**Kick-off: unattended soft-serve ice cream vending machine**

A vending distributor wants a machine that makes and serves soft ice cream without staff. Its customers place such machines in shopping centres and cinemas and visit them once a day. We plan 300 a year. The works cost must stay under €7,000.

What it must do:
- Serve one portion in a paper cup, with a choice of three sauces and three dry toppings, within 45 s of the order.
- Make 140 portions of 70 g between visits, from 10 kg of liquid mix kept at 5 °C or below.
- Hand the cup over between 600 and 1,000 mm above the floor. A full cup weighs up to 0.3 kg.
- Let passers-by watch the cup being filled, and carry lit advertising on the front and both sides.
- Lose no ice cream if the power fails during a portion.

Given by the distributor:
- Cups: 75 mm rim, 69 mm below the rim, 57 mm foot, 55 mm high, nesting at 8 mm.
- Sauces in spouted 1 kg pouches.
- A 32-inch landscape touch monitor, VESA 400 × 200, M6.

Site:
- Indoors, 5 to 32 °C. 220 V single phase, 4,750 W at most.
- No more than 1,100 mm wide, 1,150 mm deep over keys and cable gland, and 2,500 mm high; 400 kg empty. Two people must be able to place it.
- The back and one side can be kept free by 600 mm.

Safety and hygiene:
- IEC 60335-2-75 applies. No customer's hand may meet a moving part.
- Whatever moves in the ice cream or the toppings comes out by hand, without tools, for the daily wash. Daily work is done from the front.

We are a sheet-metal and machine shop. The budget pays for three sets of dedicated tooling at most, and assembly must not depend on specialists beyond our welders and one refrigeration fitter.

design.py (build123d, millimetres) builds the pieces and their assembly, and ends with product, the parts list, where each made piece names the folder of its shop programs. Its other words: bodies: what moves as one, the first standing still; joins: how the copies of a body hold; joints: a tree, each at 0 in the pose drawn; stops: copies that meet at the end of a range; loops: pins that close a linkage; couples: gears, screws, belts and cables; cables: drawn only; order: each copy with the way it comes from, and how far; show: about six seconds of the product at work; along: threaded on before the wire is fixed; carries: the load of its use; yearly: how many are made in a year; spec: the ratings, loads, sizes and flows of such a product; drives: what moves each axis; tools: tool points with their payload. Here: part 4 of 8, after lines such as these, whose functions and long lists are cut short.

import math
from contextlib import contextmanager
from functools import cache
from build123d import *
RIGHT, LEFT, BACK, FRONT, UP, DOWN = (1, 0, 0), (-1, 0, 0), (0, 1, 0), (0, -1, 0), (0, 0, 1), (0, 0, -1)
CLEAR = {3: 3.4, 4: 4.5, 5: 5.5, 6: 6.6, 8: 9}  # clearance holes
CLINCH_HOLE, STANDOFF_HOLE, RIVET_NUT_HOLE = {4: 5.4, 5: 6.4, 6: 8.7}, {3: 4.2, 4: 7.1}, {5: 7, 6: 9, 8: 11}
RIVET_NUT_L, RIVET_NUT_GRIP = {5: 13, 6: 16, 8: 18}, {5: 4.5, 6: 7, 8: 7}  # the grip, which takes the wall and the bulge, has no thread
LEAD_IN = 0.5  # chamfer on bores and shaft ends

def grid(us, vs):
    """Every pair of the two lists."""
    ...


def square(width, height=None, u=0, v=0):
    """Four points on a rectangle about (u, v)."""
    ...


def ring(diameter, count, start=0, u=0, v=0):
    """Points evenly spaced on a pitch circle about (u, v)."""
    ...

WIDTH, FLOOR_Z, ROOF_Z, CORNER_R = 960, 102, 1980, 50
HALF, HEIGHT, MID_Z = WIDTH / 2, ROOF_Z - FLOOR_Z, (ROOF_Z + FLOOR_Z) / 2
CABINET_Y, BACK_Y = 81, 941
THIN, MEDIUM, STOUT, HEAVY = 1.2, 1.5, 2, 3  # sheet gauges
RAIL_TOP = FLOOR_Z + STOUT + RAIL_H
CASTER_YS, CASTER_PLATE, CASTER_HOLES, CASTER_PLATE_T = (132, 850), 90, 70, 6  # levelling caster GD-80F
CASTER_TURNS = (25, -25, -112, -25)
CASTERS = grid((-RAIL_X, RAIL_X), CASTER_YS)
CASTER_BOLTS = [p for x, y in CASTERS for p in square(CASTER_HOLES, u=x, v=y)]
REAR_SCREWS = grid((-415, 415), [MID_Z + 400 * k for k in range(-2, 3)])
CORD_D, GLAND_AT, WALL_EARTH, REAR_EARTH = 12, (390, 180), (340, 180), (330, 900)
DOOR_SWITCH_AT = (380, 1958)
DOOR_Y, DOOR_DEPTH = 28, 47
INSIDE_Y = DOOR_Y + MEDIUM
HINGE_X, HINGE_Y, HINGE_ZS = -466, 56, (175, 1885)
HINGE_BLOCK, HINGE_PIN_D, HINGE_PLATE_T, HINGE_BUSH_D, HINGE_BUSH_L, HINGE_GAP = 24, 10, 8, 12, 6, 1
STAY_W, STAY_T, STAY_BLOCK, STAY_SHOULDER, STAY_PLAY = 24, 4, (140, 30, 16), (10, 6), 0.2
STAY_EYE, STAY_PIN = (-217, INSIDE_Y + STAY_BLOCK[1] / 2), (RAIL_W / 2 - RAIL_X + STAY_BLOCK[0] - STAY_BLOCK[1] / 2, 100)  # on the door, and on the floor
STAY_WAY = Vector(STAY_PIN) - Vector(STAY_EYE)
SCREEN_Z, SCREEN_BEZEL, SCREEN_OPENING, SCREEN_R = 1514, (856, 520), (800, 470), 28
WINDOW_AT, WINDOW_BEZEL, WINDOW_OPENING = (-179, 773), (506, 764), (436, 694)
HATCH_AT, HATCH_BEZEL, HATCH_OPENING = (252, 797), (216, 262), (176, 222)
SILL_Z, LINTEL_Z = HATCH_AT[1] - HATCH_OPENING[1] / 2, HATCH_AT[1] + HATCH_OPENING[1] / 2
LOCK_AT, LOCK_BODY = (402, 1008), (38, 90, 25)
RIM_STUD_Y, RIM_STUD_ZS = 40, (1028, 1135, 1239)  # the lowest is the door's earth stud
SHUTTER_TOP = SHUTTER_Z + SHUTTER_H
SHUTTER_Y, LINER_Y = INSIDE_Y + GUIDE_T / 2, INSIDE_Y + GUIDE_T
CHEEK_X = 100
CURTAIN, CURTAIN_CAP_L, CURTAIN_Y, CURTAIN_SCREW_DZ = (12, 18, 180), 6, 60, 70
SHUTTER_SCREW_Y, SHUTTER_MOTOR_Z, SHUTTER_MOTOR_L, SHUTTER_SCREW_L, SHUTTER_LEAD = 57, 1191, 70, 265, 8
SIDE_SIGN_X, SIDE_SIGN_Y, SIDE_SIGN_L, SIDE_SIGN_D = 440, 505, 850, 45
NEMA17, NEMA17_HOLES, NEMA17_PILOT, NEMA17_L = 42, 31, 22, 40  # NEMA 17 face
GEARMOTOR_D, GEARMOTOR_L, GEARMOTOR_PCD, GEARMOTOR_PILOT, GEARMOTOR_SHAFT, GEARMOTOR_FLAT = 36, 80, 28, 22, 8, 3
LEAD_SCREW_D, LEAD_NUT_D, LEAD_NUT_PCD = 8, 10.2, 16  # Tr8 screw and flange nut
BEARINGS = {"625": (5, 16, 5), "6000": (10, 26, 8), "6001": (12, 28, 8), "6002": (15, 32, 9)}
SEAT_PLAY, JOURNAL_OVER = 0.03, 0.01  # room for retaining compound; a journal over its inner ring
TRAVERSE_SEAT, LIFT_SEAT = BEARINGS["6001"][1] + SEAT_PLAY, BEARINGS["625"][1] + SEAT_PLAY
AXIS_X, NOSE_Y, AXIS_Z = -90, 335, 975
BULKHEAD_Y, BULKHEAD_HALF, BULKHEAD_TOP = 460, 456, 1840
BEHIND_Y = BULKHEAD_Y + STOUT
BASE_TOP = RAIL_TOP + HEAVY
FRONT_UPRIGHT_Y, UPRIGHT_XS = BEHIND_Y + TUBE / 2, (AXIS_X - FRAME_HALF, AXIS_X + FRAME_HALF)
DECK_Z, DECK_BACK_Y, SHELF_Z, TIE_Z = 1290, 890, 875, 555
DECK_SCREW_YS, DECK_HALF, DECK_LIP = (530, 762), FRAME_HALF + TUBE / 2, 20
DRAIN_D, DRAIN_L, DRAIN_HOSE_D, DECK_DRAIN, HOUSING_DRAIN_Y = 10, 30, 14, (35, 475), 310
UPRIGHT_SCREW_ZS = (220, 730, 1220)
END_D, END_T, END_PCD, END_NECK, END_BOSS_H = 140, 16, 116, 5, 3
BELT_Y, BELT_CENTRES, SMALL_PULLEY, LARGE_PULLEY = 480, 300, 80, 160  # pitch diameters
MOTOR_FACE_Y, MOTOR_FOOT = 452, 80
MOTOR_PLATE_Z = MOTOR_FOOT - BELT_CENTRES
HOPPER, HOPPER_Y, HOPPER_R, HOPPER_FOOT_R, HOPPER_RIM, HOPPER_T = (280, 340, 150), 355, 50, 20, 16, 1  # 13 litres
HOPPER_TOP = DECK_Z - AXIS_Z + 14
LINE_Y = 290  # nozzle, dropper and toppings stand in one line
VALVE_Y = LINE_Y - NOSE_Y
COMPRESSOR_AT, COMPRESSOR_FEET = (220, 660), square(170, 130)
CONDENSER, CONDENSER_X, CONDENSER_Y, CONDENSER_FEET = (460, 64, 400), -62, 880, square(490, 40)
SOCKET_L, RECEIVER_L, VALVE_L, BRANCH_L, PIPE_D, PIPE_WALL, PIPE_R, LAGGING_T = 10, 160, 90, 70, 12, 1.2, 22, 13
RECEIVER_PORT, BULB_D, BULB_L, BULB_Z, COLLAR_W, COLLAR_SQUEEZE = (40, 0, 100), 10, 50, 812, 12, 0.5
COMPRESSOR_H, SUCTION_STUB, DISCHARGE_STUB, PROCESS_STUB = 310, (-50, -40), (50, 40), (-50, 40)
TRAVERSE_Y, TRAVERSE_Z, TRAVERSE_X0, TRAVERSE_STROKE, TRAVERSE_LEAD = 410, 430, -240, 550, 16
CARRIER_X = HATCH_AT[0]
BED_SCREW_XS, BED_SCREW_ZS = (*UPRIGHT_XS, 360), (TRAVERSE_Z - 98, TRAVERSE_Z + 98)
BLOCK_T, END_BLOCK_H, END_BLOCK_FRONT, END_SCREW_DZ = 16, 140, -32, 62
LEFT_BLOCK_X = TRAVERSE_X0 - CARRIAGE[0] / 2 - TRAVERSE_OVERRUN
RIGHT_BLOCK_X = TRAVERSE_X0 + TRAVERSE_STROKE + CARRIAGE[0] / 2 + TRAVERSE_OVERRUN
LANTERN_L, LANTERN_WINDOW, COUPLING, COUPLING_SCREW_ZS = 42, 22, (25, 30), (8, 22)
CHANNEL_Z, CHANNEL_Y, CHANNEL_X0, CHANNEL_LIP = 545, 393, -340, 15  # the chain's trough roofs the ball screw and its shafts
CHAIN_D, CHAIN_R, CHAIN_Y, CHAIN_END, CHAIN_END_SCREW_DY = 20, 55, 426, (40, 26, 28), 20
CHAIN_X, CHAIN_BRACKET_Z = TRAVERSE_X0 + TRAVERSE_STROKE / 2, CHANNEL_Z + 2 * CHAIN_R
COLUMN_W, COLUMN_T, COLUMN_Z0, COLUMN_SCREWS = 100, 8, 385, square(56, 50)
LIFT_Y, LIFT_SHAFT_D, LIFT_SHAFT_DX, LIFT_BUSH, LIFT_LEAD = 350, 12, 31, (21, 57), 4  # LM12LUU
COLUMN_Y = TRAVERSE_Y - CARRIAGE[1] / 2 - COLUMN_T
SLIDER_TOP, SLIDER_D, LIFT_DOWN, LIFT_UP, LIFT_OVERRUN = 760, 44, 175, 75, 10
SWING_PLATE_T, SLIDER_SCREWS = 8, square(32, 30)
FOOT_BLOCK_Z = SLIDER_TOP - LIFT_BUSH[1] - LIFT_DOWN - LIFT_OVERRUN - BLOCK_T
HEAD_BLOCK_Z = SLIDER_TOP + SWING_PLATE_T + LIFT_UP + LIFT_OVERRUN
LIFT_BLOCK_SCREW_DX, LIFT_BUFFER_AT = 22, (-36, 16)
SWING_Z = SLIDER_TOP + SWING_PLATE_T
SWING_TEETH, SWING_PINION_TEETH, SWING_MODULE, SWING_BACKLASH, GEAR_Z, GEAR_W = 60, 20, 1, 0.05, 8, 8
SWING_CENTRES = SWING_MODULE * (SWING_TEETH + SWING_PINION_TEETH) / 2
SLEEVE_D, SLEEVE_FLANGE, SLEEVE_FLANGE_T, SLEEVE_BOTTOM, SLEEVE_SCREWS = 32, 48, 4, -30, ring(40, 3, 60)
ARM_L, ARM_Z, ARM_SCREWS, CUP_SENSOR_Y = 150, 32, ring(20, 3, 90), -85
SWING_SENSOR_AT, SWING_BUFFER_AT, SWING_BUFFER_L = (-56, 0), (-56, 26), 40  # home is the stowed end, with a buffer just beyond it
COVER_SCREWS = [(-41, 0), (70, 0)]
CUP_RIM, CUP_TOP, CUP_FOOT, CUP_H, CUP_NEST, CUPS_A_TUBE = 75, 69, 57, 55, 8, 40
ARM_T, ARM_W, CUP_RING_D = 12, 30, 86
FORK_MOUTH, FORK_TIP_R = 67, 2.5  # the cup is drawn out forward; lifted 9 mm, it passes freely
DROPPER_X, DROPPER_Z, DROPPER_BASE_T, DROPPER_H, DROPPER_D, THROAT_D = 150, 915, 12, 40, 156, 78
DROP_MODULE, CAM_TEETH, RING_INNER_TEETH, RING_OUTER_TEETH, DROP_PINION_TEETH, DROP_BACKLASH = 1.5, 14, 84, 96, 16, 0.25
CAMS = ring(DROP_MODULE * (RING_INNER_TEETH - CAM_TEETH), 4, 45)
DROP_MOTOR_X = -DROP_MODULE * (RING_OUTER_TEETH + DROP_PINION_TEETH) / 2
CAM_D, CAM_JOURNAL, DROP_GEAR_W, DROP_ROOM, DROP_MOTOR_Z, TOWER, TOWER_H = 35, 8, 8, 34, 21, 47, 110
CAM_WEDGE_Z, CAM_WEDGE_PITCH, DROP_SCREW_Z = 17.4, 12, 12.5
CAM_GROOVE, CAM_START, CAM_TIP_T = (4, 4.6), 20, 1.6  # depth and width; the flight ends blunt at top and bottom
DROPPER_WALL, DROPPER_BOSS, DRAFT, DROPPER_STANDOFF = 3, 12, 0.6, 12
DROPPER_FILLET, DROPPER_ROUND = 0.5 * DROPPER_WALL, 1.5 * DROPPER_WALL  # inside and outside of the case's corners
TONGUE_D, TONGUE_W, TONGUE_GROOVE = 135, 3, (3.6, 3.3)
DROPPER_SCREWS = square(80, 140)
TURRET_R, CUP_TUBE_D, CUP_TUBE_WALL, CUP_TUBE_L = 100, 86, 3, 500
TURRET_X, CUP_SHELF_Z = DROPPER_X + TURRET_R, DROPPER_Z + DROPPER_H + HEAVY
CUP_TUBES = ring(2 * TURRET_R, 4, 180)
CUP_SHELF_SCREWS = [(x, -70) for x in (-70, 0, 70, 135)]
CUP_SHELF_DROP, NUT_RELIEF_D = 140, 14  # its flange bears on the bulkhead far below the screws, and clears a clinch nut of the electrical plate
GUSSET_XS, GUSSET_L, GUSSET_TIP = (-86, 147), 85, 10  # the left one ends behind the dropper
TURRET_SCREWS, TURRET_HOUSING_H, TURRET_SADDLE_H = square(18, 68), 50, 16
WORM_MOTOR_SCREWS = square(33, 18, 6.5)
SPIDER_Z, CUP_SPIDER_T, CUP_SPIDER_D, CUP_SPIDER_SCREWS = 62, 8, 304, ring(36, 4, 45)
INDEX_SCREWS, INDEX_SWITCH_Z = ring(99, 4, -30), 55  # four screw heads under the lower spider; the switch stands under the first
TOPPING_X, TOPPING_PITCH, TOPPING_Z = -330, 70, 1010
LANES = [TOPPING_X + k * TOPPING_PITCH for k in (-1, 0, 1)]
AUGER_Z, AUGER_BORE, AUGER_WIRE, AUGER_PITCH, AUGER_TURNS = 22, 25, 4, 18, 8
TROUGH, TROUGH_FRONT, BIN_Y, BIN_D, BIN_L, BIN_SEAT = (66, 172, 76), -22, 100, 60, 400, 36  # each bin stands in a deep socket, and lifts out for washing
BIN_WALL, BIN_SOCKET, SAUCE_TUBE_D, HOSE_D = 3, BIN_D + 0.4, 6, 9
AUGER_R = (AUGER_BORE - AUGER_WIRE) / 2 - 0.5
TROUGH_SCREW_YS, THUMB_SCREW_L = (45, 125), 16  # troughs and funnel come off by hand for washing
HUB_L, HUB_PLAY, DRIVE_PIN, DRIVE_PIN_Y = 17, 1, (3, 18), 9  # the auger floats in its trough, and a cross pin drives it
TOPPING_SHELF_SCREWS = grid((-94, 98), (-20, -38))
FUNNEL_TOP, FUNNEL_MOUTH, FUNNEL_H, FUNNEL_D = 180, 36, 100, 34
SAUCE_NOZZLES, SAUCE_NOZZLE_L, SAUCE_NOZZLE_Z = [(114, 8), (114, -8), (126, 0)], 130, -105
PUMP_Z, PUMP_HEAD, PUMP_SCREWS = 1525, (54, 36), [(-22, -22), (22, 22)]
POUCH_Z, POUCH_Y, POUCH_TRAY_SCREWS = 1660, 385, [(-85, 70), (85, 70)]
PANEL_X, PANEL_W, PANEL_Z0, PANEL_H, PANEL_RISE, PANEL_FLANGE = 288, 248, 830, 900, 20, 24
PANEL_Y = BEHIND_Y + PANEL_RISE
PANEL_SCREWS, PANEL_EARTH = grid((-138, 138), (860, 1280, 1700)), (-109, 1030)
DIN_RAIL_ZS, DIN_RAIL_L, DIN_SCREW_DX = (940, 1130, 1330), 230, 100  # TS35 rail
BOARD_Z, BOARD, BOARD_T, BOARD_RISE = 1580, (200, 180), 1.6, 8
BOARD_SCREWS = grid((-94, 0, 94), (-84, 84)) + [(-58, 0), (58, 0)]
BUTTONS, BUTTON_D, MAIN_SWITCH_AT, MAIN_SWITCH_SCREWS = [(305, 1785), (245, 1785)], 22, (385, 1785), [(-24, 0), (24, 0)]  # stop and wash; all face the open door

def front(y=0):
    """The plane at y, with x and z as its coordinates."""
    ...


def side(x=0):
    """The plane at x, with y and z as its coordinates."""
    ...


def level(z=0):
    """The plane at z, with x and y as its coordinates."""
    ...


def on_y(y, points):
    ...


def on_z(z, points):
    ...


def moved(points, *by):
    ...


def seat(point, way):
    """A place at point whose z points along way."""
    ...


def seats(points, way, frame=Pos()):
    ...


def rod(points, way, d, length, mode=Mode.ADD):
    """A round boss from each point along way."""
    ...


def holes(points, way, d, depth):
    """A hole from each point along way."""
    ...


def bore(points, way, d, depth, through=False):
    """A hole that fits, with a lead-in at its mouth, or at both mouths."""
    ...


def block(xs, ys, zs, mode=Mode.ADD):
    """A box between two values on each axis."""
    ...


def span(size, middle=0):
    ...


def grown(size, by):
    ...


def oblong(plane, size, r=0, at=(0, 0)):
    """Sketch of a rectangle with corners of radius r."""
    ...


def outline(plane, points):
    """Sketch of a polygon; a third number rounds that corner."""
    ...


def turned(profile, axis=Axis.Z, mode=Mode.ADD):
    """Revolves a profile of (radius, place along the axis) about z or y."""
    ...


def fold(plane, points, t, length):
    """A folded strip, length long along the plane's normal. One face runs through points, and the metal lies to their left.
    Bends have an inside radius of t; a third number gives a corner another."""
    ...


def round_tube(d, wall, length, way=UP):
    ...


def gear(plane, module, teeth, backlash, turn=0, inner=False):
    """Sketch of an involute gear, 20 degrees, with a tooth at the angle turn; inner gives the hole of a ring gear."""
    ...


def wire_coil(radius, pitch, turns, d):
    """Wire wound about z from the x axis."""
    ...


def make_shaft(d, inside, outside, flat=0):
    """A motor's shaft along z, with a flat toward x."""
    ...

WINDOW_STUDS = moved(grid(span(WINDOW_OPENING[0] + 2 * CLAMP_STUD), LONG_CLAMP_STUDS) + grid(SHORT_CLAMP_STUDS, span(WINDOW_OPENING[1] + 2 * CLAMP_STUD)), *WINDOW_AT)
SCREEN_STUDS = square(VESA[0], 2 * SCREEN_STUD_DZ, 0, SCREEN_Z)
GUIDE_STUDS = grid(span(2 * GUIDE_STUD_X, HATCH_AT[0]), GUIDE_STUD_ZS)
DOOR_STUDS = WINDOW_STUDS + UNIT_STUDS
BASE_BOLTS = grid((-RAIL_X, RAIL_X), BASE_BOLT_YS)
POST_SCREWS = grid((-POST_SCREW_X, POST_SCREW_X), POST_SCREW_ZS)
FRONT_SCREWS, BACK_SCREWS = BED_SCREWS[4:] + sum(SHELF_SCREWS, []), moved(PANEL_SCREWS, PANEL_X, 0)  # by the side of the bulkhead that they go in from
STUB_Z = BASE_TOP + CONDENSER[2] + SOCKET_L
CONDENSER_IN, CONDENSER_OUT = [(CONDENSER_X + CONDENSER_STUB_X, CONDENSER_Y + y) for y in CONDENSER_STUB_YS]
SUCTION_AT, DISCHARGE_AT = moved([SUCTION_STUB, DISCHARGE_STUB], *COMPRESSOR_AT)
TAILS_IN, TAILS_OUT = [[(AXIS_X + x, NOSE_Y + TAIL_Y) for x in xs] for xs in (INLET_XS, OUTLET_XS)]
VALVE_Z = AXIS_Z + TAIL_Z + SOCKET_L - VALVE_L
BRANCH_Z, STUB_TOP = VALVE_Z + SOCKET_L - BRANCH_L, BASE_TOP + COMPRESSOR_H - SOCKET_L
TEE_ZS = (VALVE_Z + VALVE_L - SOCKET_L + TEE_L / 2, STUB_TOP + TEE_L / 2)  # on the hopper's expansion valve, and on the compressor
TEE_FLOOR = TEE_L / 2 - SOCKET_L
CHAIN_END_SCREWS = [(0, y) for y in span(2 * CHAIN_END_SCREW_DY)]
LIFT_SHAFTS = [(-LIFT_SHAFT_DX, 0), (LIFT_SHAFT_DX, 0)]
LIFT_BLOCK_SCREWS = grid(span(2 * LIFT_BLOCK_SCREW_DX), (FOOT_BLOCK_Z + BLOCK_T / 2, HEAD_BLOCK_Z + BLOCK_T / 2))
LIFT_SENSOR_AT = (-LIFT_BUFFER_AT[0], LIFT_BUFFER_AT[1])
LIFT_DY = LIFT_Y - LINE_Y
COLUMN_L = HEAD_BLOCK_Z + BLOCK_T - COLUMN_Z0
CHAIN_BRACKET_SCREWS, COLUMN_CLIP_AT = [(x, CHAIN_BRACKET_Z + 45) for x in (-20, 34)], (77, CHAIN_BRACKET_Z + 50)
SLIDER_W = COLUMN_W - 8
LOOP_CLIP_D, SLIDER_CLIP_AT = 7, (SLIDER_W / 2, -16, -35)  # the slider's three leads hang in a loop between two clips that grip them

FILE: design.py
def make_lift_column():
    with BuildPart() as part:
        block(span(COLUMN_W), (0, COLUMN_T), (0, COLUMN_L))
        holes(on_y(0, moved(COLUMN_SCREWS, 0, TRAVERSE_Z - COLUMN_Z0)), BACK, CLEAR[6], COLUMN_T)
        holes(on_y(0, moved(LIFT_BLOCK_SCREWS, 0, -COLUMN_Z0)), BACK, CLEAR[5], COLUMN_T)
        holes(on_y(0, moved(CHAIN_BRACKET_SCREWS, 0, -COLUMN_Z0)), BACK, 4, COLUMN_T)
    return part.part


def make_chain_bracket():  # carries the chain's moving end, and the clip of the lift's loop
    y, z = COLUMN_Y + COLUMN_T, CHAIN_BRACKET_Z
    with BuildPart() as part:
        fold(side(-30), [(y, z + 60), (y, z - STOUT), (CHAIN_Y + CHAIN_END_SCREW_DY + 7, z - STOUT)], STOUT, 116)
        holes(on_y(y, CHAIN_BRACKET_SCREWS), BACK, CLEAR[4], STOUT)
        holes(on_y(y, [COLUMN_CLIP_AT]), BACK, CLINCH_HOLE[4], STOUT)
        holes(on_z(z, moved(CHAIN_END_SCREWS, 0, CHAIN_Y)), DOWN, CLINCH_HOLE[4], STOUT)
    return part.part


def lift_block():
    back = COLUMN_Y - LIFT_Y
    block(span(COLUMN_W), (-SLIDER_D / 2, back), (0, BLOCK_T))
    bore(on_z(BLOCK_T, LIFT_SHAFTS), DOWN, LIFT_SHAFT_D, BLOCK_T, True)
    holes(on_z(0, [LIFT_BUFFER_AT]), UP, 4, BLOCK_T)
    holes([(x, back, BLOCK_T / 2) for x in span(2 * LIFT_BLOCK_SCREW_DX)], FRONT, 5, 13)
    holes([(x, -SLIDER_D / 2, BLOCK_T / 2) for x, _ in LIFT_SHAFTS], BACK, 5, SLIDER_D / 2)


def make_lift_foot_block():
    with BuildPart() as part:
        lift_block()
        bore([(0, 0, BLOCK_T)], DOWN, NEMA17_PILOT + 0.1, BLOCK_T, True)
        holes(on_z(0, square(NEMA17_HOLES)), UP, CLEAR[3], BLOCK_T)
        holes(on_z(0, [LIFT_SENSOR_AT]), UP, 8, BLOCK_T)
    return part.part


def make_lift_head_block():
    with BuildPart() as part:
        lift_block()
        bore([(0, 0, BLOCK_T)], DOWN, LIFT_SEAT, 8)
        holes([(0, 0, 0)], UP, 13, BLOCK_T)
    return part.part


def make_lift_slider():
    with BuildPart() as part:
        block(span(SLIDER_W), span(SLIDER_D), (-LIFT_BUSH[1], 0))
        bore(on_z(0, LIFT_SHAFTS), DOWN, *LIFT_BUSH, True)
        holes([(0, 0, 0)], DOWN, 14, LIFT_BUSH[1])
        holes(on_z(0, SLIDER_SCREWS), DOWN, 4, 12)
        holes([SLIDER_CLIP_AT], LEFT, 4, 10)
    return part.part


def make_swing_plate():
    """About the swing axis, with its top on z = 0."""
    half, back = COLUMN_W / 2 - 4, LIFT_DY + SLIDER_D / 2
    with BuildPart() as part:
        extrude(outline(level(), [(-68, -36, 12), (77, -36, 12), (77, 36, 12), (half, 44, 8), (half, back, 4), (-half - 2, back, 4), (-half - 2, 44, 8), (-68, 36, 8)]), -SWING_PLATE_T)
        bore([(0, 0, 0)], DOWN, SLEEVE_D + 0.05, SWING_PLATE_T, True)
        bore([(SWING_CENTRES, 0, 0)], DOWN, NEMA17_PILOT + 0.1, SWING_PLATE_T, True)
        for points, d in ((square(NEMA17_HOLES, u=SWING_CENTRES), CLEAR[3]), (SLEEVE_SCREWS + COVER_SCREWS + ring(LEAD_NUT_PCD, 2, 90, 0, LIFT_DY), 3), ([SWING_SENSOR_AT], 8), ([SWING_BUFFER_AT], 4),
                          (moved(SLIDER_SCREWS, 0, LIFT_DY), CLEAR[4]), (moved(LIFT_SHAFTS, 0, LIFT_DY), LIFT_SHAFT_D + 2), ([(0, LIFT_DY)], LEAD_NUT_D + 0.3)):
            holes(on_z(0, points), DOWN, d, SWING_PLATE_T)
    return part.part


def bearing_bore(number, bottom, top):
    """The inside of a housing, from the top down, with a seat at each end."""
    _, outside, width = BEARINGS[number]
    r, land = (outside + SEAT_PLAY) / 2, outside / 2 - 1.5
    return [(r + LEAD_IN, top), (r, top - LEAD_IN), (r, top - width), (land, top - width), (land, bottom + width), (r, bottom + width), (r, bottom + LEAD_IN), (r + LEAD_IN, bottom)]


def make_swing_sleeve():
    r, flange = SLEEVE_D / 2, SLEEVE_FLANGE / 2
    with BuildPart() as part:
        turned([(r - LEAD_IN, SLEEVE_BOTTOM), (r, SLEEVE_BOTTOM + LEAD_IN), (r, 0), (flange, 0), (flange, SLEEVE_FLANGE_T), *bearing_bore("6000", SLEEVE_BOTTOM, SLEEVE_FLANGE_T)])
        holes(on_z(0, SLEEVE_SCREWS), UP, CLEAR[3], SLEEVE_FLANGE_T)
    return part.part


def make_swing_spindle():
    r, seat_r, clip, top = (BEARINGS["6000"][0] + JOURNAL_OVER) / 2, (BEARINGS["6000"][0] - SEAT_PLAY) / 2, SLEEVE_BOTTOM - 1.1, ARM_Z + 6
    with BuildPart() as part:
        turned([(0, clip - 3), (r - LEAD_IN, clip - 3), (r, clip - 3 + LEAD_IN), (r, clip), (4, clip), (4, SLEEVE_BOTTOM), (r, SLEEVE_BOTTOM), (r, SLEEVE_FLANGE_T), (7, SLEEVE_FLANGE_T), (7, GEAR_Z),
                (seat_r, GEAR_Z), (seat_r, top - 1), (seat_r - LEAD_IN, top), (0, top)])
    return part.part


def make_e_clip(groove, outside, t):
    r, jaw = outside / 2, 0.42 * groove
    with BuildPart() as part:
        round_tube(outside, r - groove / 2, t)
        extrude(outline(level(), [(0, -jaw), (0.4 * groove, -jaw), (r + 1, -0.75 * r), (r + 1, 0.75 * r), (0.4 * groove, jaw), (0, jaw)]), t, mode=Mode.SUBTRACT)
    return part.part


def make_swing_wheel():
    with BuildPart() as part:
        extrude(gear(level(GEAR_Z), SWING_MODULE, SWING_TEETH, SWING_BACKLASH), GEAR_W, dir=UP)
        rod([(0, 0, GEAR_Z)], UP, 28, ARM_Z - GEAR_Z)
        bore([(0, 0, GEAR_Z)], UP, BEARINGS["6000"][0], ARM_Z - GEAR_Z)
        holes(on_z(ARM_Z, ARM_SCREWS), DOWN, 4, 11)
    return part.part


def make_swing_pinion():
    with BuildPart() as part:
        extrude(gear(level(GEAR_Z), SWING_MODULE, SWING_PINION_TEETH, SWING_BACKLASH), GEAR_W, dir=UP)
        rod([(0, 0, 0.5)], UP, 16, GEAR_Z)
        bore([(0, 0, 0.5)], UP, 5, GEAR_Z + GEAR_W)
        holes([(0, 0, 4.5)], RIGHT, 3, 8)
    return part.part


def make_gear_cover():
    size, at, top = (99, 70), (14.5, 0), GEAR_Z + GEAR_W + 2
    with BuildPart() as part:
        extrude(oblong(level(), size, 16, at), top + 2)
        fillet(part.edges().group_by(Axis.Z)[-1], 2)
        extrude(oblong(level(), (123, 12), 5, at), 3)
        extrude(oblong(level(), grown(size, -2), 14, at), top, mode=Mode.SUBTRACT)
        holes([(0, 0, top)], UP, 30, 2)
        holes(on_z(0, COVER_SCREWS), UP, CLEAR[3], 3)
    return part.part


CUP_SENSOR_SCREWS = [(0, CUP_SENSOR_Y - 7), (0, CUP_SENSOR_Y + 7)]


def make_cup_arm():
    with BuildPart() as part:
        with BuildSketch() as plan:
            with Locations((0, -ARM_L / 2)):
                SlotCenterToCenter(ARM_L, ARM_W + 2, rotation=90)
            with Locations((0, -ARM_L)):
                Circle(CUP_RING_D / 2)
            fillet(plan.vertices().filter_by_position(Axis.Y, -ARM_L + 30, -ARM_L + 50), 20)
            with Locations((0, -ARM_L)):
                Circle((CUP_TOP + 1.5) / 2, mode=Mode.SUBTRACT)
                Rectangle(FORK_MOUTH, CUP_RING_D, align=(Align.CENTER, Align.MAX), mode=Mode.SUBTRACT)
            fillet(plan.vertices().group_by(Axis.Y)[0], FORK_TIP_R)
        extrude(amount=ARM_T)
        holes([(0, 0, 0)], UP, BEARINGS["6000"][0] + 0.2, ARM_T)
        holes(on_z(0, ARM_SCREWS), UP, CLEAR[4], ARM_T)
        holes(on_z(0, CUP_SENSOR_SCREWS), UP, CLEAR[3], ARM_T)
    return part.part


def make_cup_sensor():
    with BuildPart() as part:
        block(span(12), span(24), (-11, 0))
        holes(on_z(0, moved(CUP_SENSOR_SCREWS, 0, -CUP_SENSOR_Y)), DOWN, 3, 6)
    return part.part


def make_cups(count):
    """A paper cup, or a nested stack of them, standing on z = 0."""
    rims = [p for k in range(count) for z in [CUP_H + k * CUP_NEST] for p in ((CUP_TOP / 2, z - 3), (CUP_RIM / 2, z - 3), (CUP_RIM / 2, z), (CUP_TOP / 2 - 0.5, z))]
    floor = (count - 1) * CUP_NEST + 4
    with BuildPart() as part:
        turned([(0, 3.4), (CUP_FOOT / 2 - 0.6, 3.4), (CUP_FOOT / 2 - 0.6, 0), (CUP_FOOT / 2, 0), *rims, (CUP_FOOT / 2 - 0.3, floor), (0, floor)])
    return part.part


# ---- Cup dropper, about its throat, with the base's top on z = 0
def dropper_plan():
    with BuildSketch() as plan:
        Circle(DROPPER_D / 2)
        with Locations((DROP_MOTOR_X, 0)):
            RectangleRounded(TOWER, TOWER, 6)
        with Locations(*DROPPER_SCREWS):
            Circle(DROPPER_BOSS / 2)
        fillet([v for v in plan.vertices() if abs(math.hypot(v.X, v.Y) - DROPPER_D / 2) < 1e-4 and abs(v.Y) > 1], 4.5)
    return plan.sketch


def drafted(points, z, d, height, mode=Mode.ADD):
    """A round boss from z that narrows by the draft as it rises, or as it hangs if height is negative."""
    with Locations(*seats(on_z(z, points), UP if height > 0 else DOWN)):
        Cone(d / 2, d / 2 - abs(height) * math.tan(math.radians(DRAFT)), abs(height), align=(Align.CENTER, Align.CENTER, Align.MIN), mode=mode)


def tower(z, width, r, height, mode=Mode.ADD):
    """A square round the dropper's motor, drafted in the same way."""
    less = abs(height) * math.tan(math.radians(DRAFT))
    loft([oblong(level(at), grown((width, width), -by), r - by, (DROP_MOTOR_X, 0)) for at, by in ((z, 0), (z + height, less))], ruled=True, mode=mode)


def rounded_tower(z, width, r, height, end_r):
    """The same square, with the edges of its far end rounded."""
    with BuildPart() as part:
        tower(z, width, r, height)
        fillet(part.edges().group_by(Axis.Z)[-1 if height > 0 else 0], end_r)
    return part.part


def above_rim(edges):
    """The case's rim, on z = 0, is the mould's parting line and stays square."""
    return [edge for edge in edges if edge.center().Z > DROPPER_FILLET]


def dropper_room():
    """The hollow of the case."""
    ceiling, floor = DROPPER_H - DROPPER_WALL, DROP_MOTOR_Z - DROPPER_WALL
    motor_seat = rounded_tower(ceiling, TOWER - 1.4, 5, floor - ceiling, DROPPER_ROUND)
    pinion_bay = rounded_tower(0, TOWER - 2 * DROPPER_WALL, 3, floor, DROPPER_FILLET)
    with BuildPart() as room:
        drafted([(0, 0)], 0, DROPPER_D - 2 * DROPPER_WALL, ceiling)
        add(motor_seat, mode=Mode.SUBTRACT)
        drafted(CAMS, ceiling, CAM_JOURNAL + 5, DROP_ROOM - ceiling, Mode.SUBTRACT)
        top, wall = room.faces().sort_by(Axis.Z)[-1], room.faces().filter_by(GeomType.CONE).sort_by(SortBy.AREA)[-1]
        fillet(above_rim(top.edges() + wall.edges()), DROPPER_FILLET)
        add(pinion_bay)
    return room.part

def make_dropper_base():
    r, half = TONGUE_D / 2, TONGUE_GROOVE[0] / 2
    with BuildPart() as part:
        extrude(dropper_plan(), -DROPPER_BASE_T)
        turned([(r - half, 0), (r + half, 0), (r + half, -TONGUE_GROOVE[1]), (r - half, -TONGUE_GROOVE[1])], mode=Mode.SUBTRACT)
        holes([(0, 0, 0)], DOWN, THROAT_D, DROPPER_BASE_T)
        holes(on_z(0, CAMS), DOWN, CAM_JOURNAL + 0.3, DROPPER_BASE_T)
        holes(on_z(0, DROPPER_SCREWS), DOWN, CLEAR[4], DROPPER_BASE_T)
    return part.part


def make_dropper_case():
    motor, room = (DROP_MOTOR_X, 0), dropper_room()
    motor_well = rounded_tower(TOWER_H, TOWER - 2 * DROPPER_WALL, 4, DROP_MOTOR_Z - TOWER_H, DROPPER_FILLET)
    with BuildPart() as part:
        drafted([(0, 0)], 0, DROPPER_D, DROPPER_H)
        fillet(part.edges().group_by(Axis.Z)[-1], DROPPER_ROUND)
        drafted(DROPPER_SCREWS, 0, DROPPER_BOSS, DROPPER_H + DROPPER_WALL)
        fillet(above_rim(part.edges(Select.NEW)), DROPPER_FILLET)
        split(bisect_by=level(DROPPER_H), keep=Keep.BOTTOM)
        tower(0, TOWER, 6, TOWER_H)
        fillet(above_rim(part.edges(Select.NEW)), DROPPER_FILLET)
        add(room, mode=Mode.SUBTRACT)
        add(motor_well, mode=Mode.SUBTRACT)
        for points, d in (([motor], GEARMOTOR_PILOT + 0.3), (ring(GEARMOTOR_PCD, 4, 45, *motor), CLEAR[3]), ([(0, 0)], THROAT_D + 2), (CAMS, CAM_JOURNAL + 0.5)):
            holes(on_z(0, points), UP, d, DROPPER_H)
        drafted(DROPPER_SCREWS, DROPPER_H, CLEAR[4] + 0.8, -DROPPER_H, Mode.SUBTRACT)
        drafted(DROPPER_SCREWS, DROPPER_H, STANDOFF_HOLE[4] + 0.7, HEAVY - DROPPER_STANDOFF - 1, Mode.SUBTRACT)
        fillet(part.edges(Select.LAST).filter_by(GeomType.CIRCLE).group_by(Axis.Z)[0].group_by(SortBy.RADIUS)[-1], DROPPER_FILLET / 2)
    return part.part


def make_ring_gear():
    r, half = TONGUE_D / 2, TONGUE_W / 2
    with BuildPart() as part:
        extrude(gear(level(), DROP_MODULE, RING_OUTER_TEETH, DROP_BACKLASH), DROP_GEAR_W, dir=UP)
        extrude(gear(level(), DROP_MODULE, RING_INNER_TEETH, DROP_BACKLASH, 45, inner=True), DROP_GEAR_W, dir=UP, mode=Mode.SUBTRACT)
        turned([(r - half, 0), (r + half, 0), (r + half, -3), (r - half, -3)])
    return part.part


def make_scroll_cam():  # the rims of the stack ride in its groove, whose wider last turn wedges the lowest cup off
    z0, z1, r = DROP_GEAR_W + 0.4, DROP_ROOM - 0.4, CAM_D / 2
    core, half = r - CAM_GROOVE[0], CAM_GROOVE[1] / 2
    section = outline(Plane.XZ, [(core, -half), (r + 1, -half), (r + 1, half), (core, half)])
    turns = [(CAM_WEDGE_Z - CAM_WEDGE_PITCH, CAM_WEDGE_PITCH), *((CAM_WEDGE_Z + k * CUP_NEST, CUP_NEST) for k in range(3))]
    grooves = [Pos(0, 0, z) * Rot(0, 0, CAM_START) * sweep(section, Helix(pitch, pitch, r), is_frenet=True) for z, pitch in turns]
    with BuildPart() as part:
        rod([(0, 0, z0)], UP, CAM_D, z1 - z0)
        for groove in grooves:
            add(groove, mode=Mode.SUBTRACT)
        for z, inward, pitch in ((z0, 1, CAM_WEDGE_PITCH), (z1, -1, CUP_NEST)):  # a quarter turn takes off each feather edge
            tip = CAM_START + 360 * (z + inward * (CAM_TIP_T + half) - CAM_WEDGE_Z) / pitch
            trim = oblong(Plane.XZ.rotated((0, 0, tip - 90 * (inward > 0))), (2 * CAM_GROOVE[0] + 0.4, CAM_GROOVE[1]), at=(r, z))
            revolve(trim, Axis.Z, 90, mode=Mode.SUBTRACT)
        extrude(gear(level(), DROP_MODULE, CAM_TEETH, DROP_BACKLASH), DROP_GEAR_W + 0.4, dir=UP)
        rod([(0, 0, -8)], UP, CAM_JOURNAL, DROPPER_H + 7)
    return part.part


def make_dropper_pinion():
    top = DROP_MOTOR_Z - 4.5
    with BuildPart() as part:
        extrude(gear(level(0.5), DROP_MODULE, DROP_PINION_TEETH, DROP_BACKLASH), DROP_GEAR_W, dir=UP)
        rod([(0, 0, 0.5)], UP, 18, top - 0.5)
        bore([(0, 0, top)], DOWN, GEARMOTOR_SHAFT, top)
        holes([(0, 0, DROP_SCREW_Z)], RIGHT, 4, 9)
    return part.part


# ---- Cup turret, about its axis, with the shelf's top on z = 0
def make_cup_shelf():
    back = BULKHEAD_Y - LINE_Y
    with BuildPart() as part:
        fold(side(-158), [(back, -CUP_SHELF_DROP), (back, 0), (-150, 0)], HEAVY, 308)
        fillet(part.edges().filter_by(Axis.Z).group_by(Axis.Y)[0], 60)
        for points, d in (([(-TURRET_R, 0)], THROAT_D + 2), ([(0, 0)], 24), (TURRET_SCREWS, CLEAR[4]), (moved(DROPPER_SCREWS, -TURRET_R, 0), STANDOFF_HOLE[4]), (INDEX_SCREWS[:1], 8)):
            holes(on_z(0, points), DOWN, d, HEAVY)
        holes(on_y(back, CUP_SHELF_SCREWS), FRONT, CLEAR[5], HEAVY)
        holes(on_y(back, moved(BACK_SCREWS[:1], -TURRET_X, -CUP_SHELF_Z)), FRONT, NUT_RELIEF_D, HEAVY)
    return part.part


def make_cup_shelf_gusset():
    """About the shelf's inside corner, which it clears."""
    height, tip = CUP_SHELF_DROP - HEAVY - GUSSET_TIP / 2, GUSSET_TIP
    with BuildPart() as part:
        extrude(outline(side(), [(0, -tip), (-tip, 0), (-GUSSET_L, 0), (-GUSSET_L, -tip, 3), (-tip, -height, 3), (0, -height)]), HEAVY, dir=RIGHT)
    return part.part


def make_turret_saddle():
    h = TURRET_SADDLE_H
    with BuildPart() as part:
        fold(side(-18), [(-44, -STOUT), (-22, -STOUT), (-22, -h), (22, -h), (22, -STOUT), (44, -STOUT)], STOUT, 50)
        holes(on_z(0, TURRET_SCREWS), DOWN, CLINCH_HOLE[4], STOUT)
        holes(on_z(-h, WORM_MOTOR_SCREWS), UP, CLEAR[3], STOUT)
        holes([(0, 0, -h)], UP, 10, STOUT)
    return part.part


def make_worm_gearmotor():
    with BuildPart() as part:
        block((-15, 31), span(32), (-26, 0))
        rod([(31, 0, -13.5)], RIGHT, 24.5, 46)
        holes([(0, 0, 0)], DOWN, 6.1, 22)
        holes(on_z(0, WORM_MOTOR_SCREWS), DOWN, 3, 7)
    return part.part


def make_turret_housing():
    h = TURRET_HOUSING_H
    with BuildPart() as part:
        turned([(42, 0), (42, 6), (21, 6), (21, h - LEAD_IN), (21 - LEAD_IN, h), *bearing_bore("6002", 0, h)])
        holes(on_z(0, TURRET_SCREWS), UP, CLEAR[4], 6)
    return part.part


def make_turret_spindle():
    r, h = (BEARINGS["6002"][0] + JOURNAL_OVER) / 2, TURRET_HOUSING_H
    with BuildPart() as part:
        turned([(0, -13), (r - LEAD_IN, -13), (r, -13 + LEAD_IN), (r, h), (9.5, h), (9.5, h + 4), (24, h + 4), (24, SPIDER_Z), (r, SPIDER_Z), (r, SPIDER_Z + 5), (r - 1, SPIDER_Z + 6), (0, SPIDER_Z + 6)])
        bore([(0, 0, -13)], UP, 6, 14)
        holes([(0, 0, -8)], RIGHT, 4, r)
        holes(on_z(SPIDER_Z, CUP_SPIDER_SCREWS), DOWN, 4, 8)
    return part.part


def make_cup_spider():
    with BuildPart() as part:
        rod([(0, 0, 0)], UP, CUP_SPIDER_D, CUP_SPIDER_T)
        for points, d in ((CUP_TUBES, CUP_TUBE_D + 0.2), ([(0, 0)], BEARINGS["6002"][0] + 0.3), (CUP_SPIDER_SCREWS, 6), (INDEX_SCREWS, CLEAR[5])):
            holes(on_z(0, points), UP, d, CUP_SPIDER_T)
    return part.part


def make_cup_tube():
    with BuildPart() as part:
        round_tube(CUP_TUBE_D, CUP_TUBE_WALL, CUP_TUBE_L)
    return part.part


# ---- Toppings and sauces, about the outlet, with the shelf's top on z = 0
TROUGH_SCREWS = list(zip((22, -22), TROUGH_SCREW_YS))
TROUGH_BACK = TROUGH_FRONT + TROUGH[1]
LANE_XS = [x - TOPPING_X for x in LANES]


def make_topping_shelf():
    back = BULKHEAD_Y - LINE_Y
    with BuildPart() as part:
        fold(side(-106), [(back, -48), (back, 0), (-28, 0)], HEAVY, 212)
        holes([(x, 0, 0) for x in LANE_XS], DOWN, 24, HEAVY)
        holes(on_z(0, [p for x in LANE_XS for p in moved(TROUGH_SCREWS, x, 0)]), DOWN, CLEAR[5], HEAVY)
        holes(on_y(back, TOPPING_SHELF_SCREWS), FRONT, CLEAR[5], HEAVY)
    return part.part


def make_funnel_plate():  # carries the funnel and the sauce nozzles; it slides out forward from under three thumb screws
    (dx, y), back = TROUGH_SCREWS[0], TROUGH_SCREWS[0][1] + 12
    with BuildPart() as part:
        extrude(outline(level(), [(-100, -28, 5), (136, -28, 5), (136, back, 5), (-100, back, 5)]), -STOUT)
        extrude(oblong(level(), (FUNNEL_TOP - 8, FUNNEL_D - 4), 2), -STOUT, mode=Mode.SUBTRACT)
        for x in LANE_XS:
            extrude(oblong(level(), (CLEAR[5], 40), 2, (x + dx, y + 17)), -STOUT, mode=Mode.SUBTRACT)
        holes(on_z(0, SAUCE_NOZZLES), DOWN, SAUCE_TUBE_D + 0.2, STOUT)
    return part.part


def make_thumb_screw():
    with BuildPart() as part:
        turned([(0, 4), (9.5, 4), (10, 3.5), (10, 0), (2.5, 0), (2.5, 0.5 - THUMB_SCREW_L), (2, -THUMB_SCREW_L), (0, -THUMB_SCREW_L)])
    return part.part


def make_funnel_half():
    """A wall on y = 0 with one slope folded back from it."""
    top, mouth = FUNNEL_TOP / 2, FUNNEL_MOUTH / 2
    slope = Vector(top - mouth, 0, FUNNEL_H)
    way = slope.normalized()
    inset = 2 * THIN / way.Z
    with BuildPart() as part:
        extrude(outline(front(), [(-mouth, -FUNNEL_H), (mouth - inset, -FUNNEL_H), (top - inset, 0), (-top, 0)]), -THIN)
        fold(Plane((mouth, 0, -FUNNEL_H), x_dir=(way.Z, 0, -way.X), z_dir=way), [(-3, 0), (0, 0), (0, FUNNEL_D - THIN)], THIN, slope.length - 3)
    return part.part


def make_sauce_nozzle():
    with BuildPart() as part:
        round_tube(SAUCE_TUBE_D, 1, SAUCE_NOZZLE_L)
    return part.part


def make_auger_trough():
    width, _, height = TROUGH
    with BuildPart() as part:
        block(span(width), (TROUGH_FRONT, TROUGH_BACK), (0, height))
        holes([(0, TROUGH_BACK, AUGER_Z)], FRONT, AUGER_BORE, TROUGH_BACK + 11)
        holes([(0, 0, 0)], UP, 22, AUGER_Z)
        bore([(0, BIN_Y, height)], DOWN, BIN_SOCKET, BIN_SEAT)
        holes([(0, BIN_Y, height)], DOWN, 40, height - AUGER_Z)
        holes(on_z(0, TROUGH_SCREWS), UP, 5, 17)
    return part.part


def make_topping_bin():
    with BuildPart() as part:
        round_tube(BIN_D, BIN_WALL, BIN_L)
    return part.part


def make_bin_cap():
    r = BIN_D / 2 + 0.2
    with BuildPart() as part:
        turned([(0, 0), (r, 0), (r, -14), (r + 1.5, -14), (r + 1.5, 1.5), (0, 1.5)])
    return part.part


def make_auger_hub():
    """Along y, with the trough's rear face at y = 0."""
    spigot, journal = AUGER_BORE / 2 - AUGER_WIRE - 0.6, AUGER_BORE / 2 - 0.15
    with BuildPart() as part:
        turned([(0, -28), (spigot - 1, -28), (spigot, -27), (spigot, -10), (journal - LEAD_IN, -10), (journal, -10 + LEAD_IN), (journal, 0.3), (14, 0.3), (14, 3), (10, 3),
                (10, HUB_L), (0, HUB_L)], Axis.Y)
        bore([(0, HUB_L, 0)], FRONT, GEARMOTOR_SHAFT + 2 * HUB_PLAY, HUB_L)
        block(span(DRIVE_PIN[0] + 2 * HUB_PLAY), (DRIVE_PIN_Y - DRIVE_PIN[0] / 2, HUB_L), span(20), Mode.SUBTRACT)
    return part.part


def make_auger_motor_shaft():
    with BuildPart() as part:
        add(make_shaft(GEARMOTOR_SHAFT, 23, 20))
        holes([(-GEARMOTOR_SHAFT / 2, 0, BEHIND_Y - LINE_Y - TROUGH_BACK - DRIVE_PIN_Y)], RIGHT, DRIVE_PIN[0], GEARMOTOR_SHAFT)
    return part.part


def make_auger_coil():
    with BuildPart() as part:
        wire_coil(AUGER_R, AUGER_PITCH, AUGER_TURNS, AUGER_WIRE)
    return part.part


def make_sauce_pump():
    width, depth = PUMP_HEAD
    with BuildPart() as part:
        extrude(oblong(front(), (width, width), 5), depth)
        rod([(0, 0, 0)], BACK, 32, 62)
        rod([(0, -depth / 2, -width / 2 - 10)], UP, SAUCE_TUBE_D, width + 20)
        holes([(0, -depth, 0)], BACK, 42, 24)
        holes([(0, -depth, 0)], BACK, 6.1, 70)
        holes(on_y(0, PUMP_SCREWS), FRONT, CLEAR[4], depth)
    return part.part


def make_pump_rotor():
    depth = PUMP_HEAD[1]
    with BuildPart() as part:
        rod([(0, 1 - depth, 0)], BACK, 6, 66)
        rod([(0, 1 - depth, 0)], BACK, 36, 3)
        rod(on_y(4 - depth, ring(24, 3)), BACK, 12, 19)
    return part.part


def make_pouch_tray():
    back = BULKHEAD_Y - POUCH_Y
    with BuildPart() as part:
        fold(side(-108), [(-back, 60), (-back, -STOUT), (back, -STOUT), (back, 80)], STOUT, 216)
        holes([(x - TOPPING_X, 0, 0) for x in LANES], DOWN, 26, STOUT)
        holes(on_y(back, POUCH_TRAY_SCREWS), FRONT, CLEAR[5], STOUT)
    return part.part


def make_sauce_pouch():
    with BuildPart() as part:
        loft([oblong(level(z), size, r) for z, size, r in ((0, (44, 124), 18), (70, (64, 130), 26), (150, (50, 132), 20), (220, (5, 136), 2))])
        rod([(0, 0, 0)], DOWN, 22, 18)
    return part.part


# ---- Controls
BOARD_AT = moved(BOARD_SCREWS, 0, BOARD_Z)
DIN_SCREWS = grid(span(2 * DIN_SCREW_DX), DIN_RAIL_ZS)


def make_electrical_plate():
    half, end = PANEL_W / 2, PANEL_W / 2 + PANEL_FLANGE
    with BuildPart() as part:
        fold(level(PANEL_Z0), [(end, STOUT), (half, STOUT), (half, PANEL_RISE), (-half, PANEL_RISE), (-half, STOUT), (-end, STOUT)], STOUT, PANEL_H)
        holes(on_y(0, PANEL_SCREWS), BACK, CLEAR[6], STOUT)
        holes(on_y(PANEL_RISE, DIN_SCREWS), FRONT, CLINCH_HOLE[5], STOUT)
        holes(on_y(PANEL_RISE, BOARD_AT), FRONT, STANDOFF_HOLE[3], STOUT)
        holes(on_y(PANEL_RISE, [PANEL_EARTH]), FRONT, 4, STOUT)
    return part.part


def make_din_rail():  # TS35 x 7.5
    with BuildPart() as part:
        extrude(outline(side(-DIN_RAIL_L / 2), [(0, -13.5), (6.5, -13.5), (6.5, -17.5), (7.5, -17.5), (7.5, -12.5), (1, -12.5), (1, 12.5), (7.5, 12.5), (7.5, 17.5), (6.5, 17.5), (6.5, 13.5), (0, 13.5)]), DIN_RAIL_L)
        holes([(x, 0, 0) for x in span(2 * DIN_SCREW_DX)], BACK, CLEAR[5], 1)
    return part.part


def make_din_device(width, height, depth, shoulder):
    """A unit that clips on a TS35 rail, with a step for its terminals above and below."""
    with BuildPart() as part:
        block(span(width), (4, 4 + shoulder), span(height))
        block(span(width), (4, 4 + depth), span(height - 30))
        block(span(width), (6.5, 7.5), span(35), Mode.SUBTRACT)
        block(span(width), (4, 7.5), span(33.8), Mode.SUBTRACT)
    return part.part


def make_button(head_d, head_h):
    """For a 22 mm hole; its bezel lies on z = 0."""
    with BuildPart() as part:
        turned([(0, head_h), (head_d / 2, head_h, 2), (head_d / 2, head_h - 6), (9, head_h - 6), (9, 3), (14, 3), (14, 0), (BUTTON_D / 2, 0), (BUTTON_D / 2, -20), (9.5, -20), (9.5, -45), (0, -45)])
    return part.part


def make_main_switch():
    """Its body lies behind y = 0, and its knob stands through the bulkhead."""
    with BuildPart() as part:
        block(span(60), (0, 55), span(50))
        rod([(0, 0, 0)], FRONT, 30, 12)
        block(span(8), (-28, -12), span(28))
        holes(on_y(0, MAIN_SWITCH_SCREWS), BACK, 4, 10)
    return part.part


def make_controller_board():
    with BuildPart() as part:
        extrude(oblong(level(), BOARD), BOARD_T)
        holes(on_z(0, BOARD_SCREWS), UP, 3.2, BOARD_T)
    return part.part


# ---- Where the units stand
FREEZER = Pos(AXIS_X, NOSE_Y, AXIS_Z)
BEATER_MOTOR = FREEZER * Pos(0, MOTOR_FACE_Y, -BELT_CENTRES)
MOTOR_PLATE = FREEZER * Pos(0, 0, MOTOR_PLATE_Z)
DRIVE_SHELF = Pos(AXIS_X, NOSE_Y, SHELF_Z)
VALVE = FREEZER * Pos(0, VALVE_Y, 0)
LID_Z = AXIS_Z + HOPPER_TOP + HOPPER_T + THIN
DRAINS = [Pos(*DECK_DRAIN, DECK_Z), FREEZER * Pos(0, HOUSING_DRAIN_Y, 10 - END_D / 2)]
FAN = Pos(CONDENSER_X, CONDENSER_Y - CONDENSER[1] / 2, BASE_TOP + CONDENSER[2] / 2)
RECEIVER = Pos(*CONDENSER_OUT, STUB_Z)
SERVICE_VALVES = [Pos(*moved([PROCESS_STUB], *COMPRESSOR_AT)[0], STUB_TOP), RECEIVER * seat(RECEIVER_PORT, RIGHT) * Pos(0, 0, -SOCKET_L)]
EXPANSION_VALVES, BULBS = [Pos(*at, VALVE_Z) for at in TAILS_IN], [Pos(*at, BULB_Z) for at in TAILS_OUT]
TEES = [Pos(*TAILS_IN[1], TEE_ZS[0]), Pos(*DISCHARGE_AT, TEE_ZS[1]) * Rot(180, 0, 0)]
BYPASS_VALVE = TEES[0] * Pos(TEE_FLOOR, 0, 0) * Rot(0, 90, 0)
LEFT_BLOCK, RIGHT_BLOCK, CARRIAGE_AT = [Pos(x, TRAVERSE_Y, TRAVERSE_Z) for x in (LEFT_BLOCK_X, RIGHT_BLOCK_X, CARRIER_X)]
TRAVERSE_MOTOR = LEFT_BLOCK * seat((-BLOCK_T - LANTERN_L, 0, 0), RIGHT)
COUPLING_AT = LEFT_BLOCK * seat((-22, 0, 0), LEFT)
FOOT_BLOCK, HEAD_BLOCK, SLIDER = [Pos(CARRIER_X, LIFT_Y, z) for z in (FOOT_BLOCK_Z, HEAD_BLOCK_Z, SLIDER_TOP)]
CHAIN_BRACKET, CHAIN_ENDS = Pos(CARRIER_X, COLUMN_Y + COLUMN_T, 0), [Pos(CHAIN_X, CHAIN_Y, CHANNEL_Z), Pos(CARRIER_X, CHAIN_Y, CHAIN_BRACKET_Z)]
LOOP_CLIPS = [CHAIN_BRACKET * Pos(COLUMN_CLIP_AT[0], 0, COLUMN_CLIP_AT[1]) * Rot(0, 0, -90), SLIDER * Pos(*SLIDER_CLIP_AT) * Rot(180, 0, 0)]
SWING = Pos(CARRIER_X, LINE_Y, SWING_Z)
SWING_PINION = SWING * Pos(SWING_CENTRES, 0, 0) * Rot(0, 0, 180 / SWING_PINION_TEETH)
DROPPER, TURRET = Pos(DROPPER_X, LINE_Y, DROPPER_Z), Pos(TURRET_X, LINE_Y, CUP_SHELF_Z)
DROP_MOTOR = DROPPER * seat((DROP_MOTOR_X, 0, DROP_MOTOR_Z), DOWN)
DROP_PINION = DROPPER * Pos(DROP_MOTOR_X, 0, 0) * Rot(0, 0, 180 / DROP_PINION_TEETH)
TURRET_MOTOR = TURRET * Pos(0, 0, -HEAVY - TURRET_SADDLE_H)
TOPPINGS = Pos(TOPPING_X, LINE_Y, TOPPING_Z)
TROUGHS = [Pos(x, LINE_Y, TOPPING_Z) for x in LANES]
AUGER_MOTORS = [seat((x, BEHIND_Y, TOPPING_Z + AUGER_Z), FRONT) * Rot(0, 0, 90) for x in LANES]
PUMPS = [Pos(x, BULKHEAD_Y, PUMP_Z) for x in LANES]
PANEL = Pos(PANEL_X, PANEL_Y, 0)
BUTTON_SEATS, MAIN_SWITCH = seats(on_y(BULKHEAD_Y, BUTTONS), FRONT), Pos(MAIN_SWITCH_AT[0], BEHIND_Y, MAIN_SWITCH_AT[1])
HATCH, WINDOW, SCREEN, LOCK = [Pos(x, 0, z) for x, z in (HATCH_AT, WINDOW_AT, (0, SCREEN_Z), LOCK_AT)]
SHUTTER = Pos(HATCH_AT[0], SHUTTER_Y, SHUTTER_TOP)
SHUTTER_MOTOR = seat((HATCH_AT[0], SHUTTER_SCREW_Y, SHUTTER_MOTOR_Z), DOWN)
SHUTTER_NUT = Pos(HATCH_AT[0], SHUTTER_SCREW_Y, SHUTTER_TOP)
LINTEL_TOP = Pos(HATCH_AT[0], 0, LINTEL_Z + THIN)
CURTAINS = [HATCH * Pos(hand * CHEEK_X, CURTAIN_Y, 0) * Rot(0, 0, 90 + 90 * hand) for hand in (-1, 1)]
SIDE_SIGNS = [Pos(hand * (SIDE_SIGN_X - SIDE_SIGN_D), SIDE_SIGN_Y, ROOF_Z) * Rot(0, 0, -90 * hand) for hand in (-1, 1)]
SWIVELS = [Pos(x, y, 0) * Rot(0, 0, turn) for (x, y), turn in zip(CASTERS, CASTER_TURNS)]
HINGE_SEATS = [Pos(HINGE_X, HINGE_Y, z - HINGE_BLOCK / 2 - HINGE_GAP) for z in HINGE_ZS]
STAY_SEATS = [Pos(*STAY_EYE, FLOOR_Z + MEDIUM + STAY_BLOCK[2]), Pos(*STAY_PIN, FLOOR_Z + STOUT + STAY_BLOCK[2])]

STAY = Pos(*STAY_EYE, STAY_SEATS[1].position.Z + STAY_PLAY) * Rot(0, 0, STAY_WAY.get_angle(Vector(RIGHT)))
TRAVERSE_BEARINGS = [LEFT_BLOCK * seat((0, 0, 0), LEFT), RIGHT_BLOCK * seat((0, 0, 0), RIGHT)]
SWING_BEARINGS = [SWING * Pos(0, 0, z) for z in (SLEEVE_BOTTOM, SLEEVE_FLANGE_T - BEARINGS["6000"][2])]
TURRET_BEARINGS = [TURRET * Pos(0, 0, z) for z in (0, TURRET_HOUSING_H - BEARINGS["6002"][2])]
LIFT_BEARING = HEAD_BLOCK * Pos(0, 0, BLOCK_T - 8)
LIFT_SCREW_L = HEAD_BLOCK_Z + BLOCK_T - 8 - FOOT_BLOCK_Z
INSIDE_X = MEDIUM - HALF
EARTH_POINTS = [seat((INSIDE_X, RIM_STUD_Y, RIM_STUD_ZS[0]), RIGHT), *seats(on_y(0, [PANEL_EARTH]), BACK, PANEL), *seats(on_y(BACK_Y - THIN, [WALL_EARTH]) + on_y(BACK_Y, [REAR_EARTH]), FRONT)]

# Units on the DIN rails: size (width, height, depth, depth at the terminals), rail, and x from the middle of the plate
DEVICES = {
    "Mains terminals": ((33, 60, 42, 30), 0, -97), "Branch breaker": ((18, 85, 70, 45), 0, -70), "Breaker": ((36, 85, 70, 45), 0, -42), "Compressor contactor": ((45, 78, 85, 60), 0, 2),
    "Beater contactor": ((45, 78, 85, 60), 0, 50), "Stop relay": ((28, 78, 66, 36), 0, 92),
    "Drive supply": ((63, 125, 113, 105), 1, -80), "Screen supply": ((40, 125, 113, 105), 1, -18), "Low voltage terminals": ((60, 60, 42, 30), 1, 42), "Router": ((30, 100, 85, 75), 1, 96),
    "Traverse driver": ((34, 118, 76, 66), 2, -97), "Lift driver": ((20, 86, 55, 45), 2, -62), "Swing driver": ((20, 86, 55, 45), 2, -34), "Shutter driver": ((20, 86, 55, 45), 2, -6),
    "Guard relay": ((28, 78, 66, 36), 2, 25), "Draw relay": ((16, 78, 66, 36), 2, 51), "Buffer module": ((50, 118, 100, 90), 2, 88),
}


def device(name):
    size, rail, x = DEVICES[name]
    return PANEL * Pos(x, 0, DIN_RAIL_ZS[rail]) * make_din_device(*size)


def each(frames, points, way):
    return [at for frame in frames for at in seats(points, way, frame)]


# Standard fasteners: catalogue name, and their seats, with z pointing out of the work
FASTENERS = {
    "Rear clinch nut": ("CLINCH M5", seats(on_y(BACK_Y - THIN, REAR_SCREWS), FRONT)),
    "Rear panel screw": ("ISO7380 M5x10", seats(on_y(BACK_Y + THIN, REAR_SCREWS), BACK)),
    "Rivet nut": (f"RIVNUT M5x{RIVET_NUT_L[5]}", seats(on_y(BEHIND_Y, POST_SCREWS + grid(UPRIGHT_XS, UPRIGHT_SCREW_ZS + BED_SCREW_ZS)), FRONT) + seats(on_z(DECK_Z - THIN, grid(UPRIGHT_XS, DECK_SCREW_YS)), UP)),
    "Caster rivet nut": (f"RIVNUT M8x{RIVET_NUT_L[8]}", seats(on_z(FLOOR_Z + STOUT, CASTER_BOLTS), DOWN)),
    "Base rivet nut": (f"RIVNUT M6x{RIVET_NUT_L[6]}", seats(on_z(RAIL_TOP, BASE_BOLTS), UP)),
    "Caster bolt": ("ISO7380 M8x25", seats(on_z(FLOOR_Z - CASTER_PLATE_T, CASTER_BOLTS), DOWN)),
    "Door switch nut": ("ISO4035 M12x1", seats(on_y(CABINET_Y, [DOOR_SWITCH_AT]), FRONT) + seats(on_y(CABINET_Y + THIN, [DOOR_SWITCH_AT]), BACK)),
    "Door stud": ("STUD M4x12", seats(on_y(DOOR_Y, DOOR_STUDS), BACK)),
    "Guide stud": ("STUD M4x20", seats(on_y(DOOR_Y, GUIDE_STUDS), BACK)),
    "Screen stud": ("STUD M5x12", seats(on_y(DOOR_Y, SCREEN_STUDS), BACK)),
    "Rim stud": ("STUD M4x12", seats([(-HALF, RIM_STUD_Y, z) for z in RIM_STUD_ZS[1:]], RIGHT)),
    "Pane nut": ("ISO4032 M4", seats(on_y(INSIDE_Y + THIN, WINDOW_STUDS), BACK)),
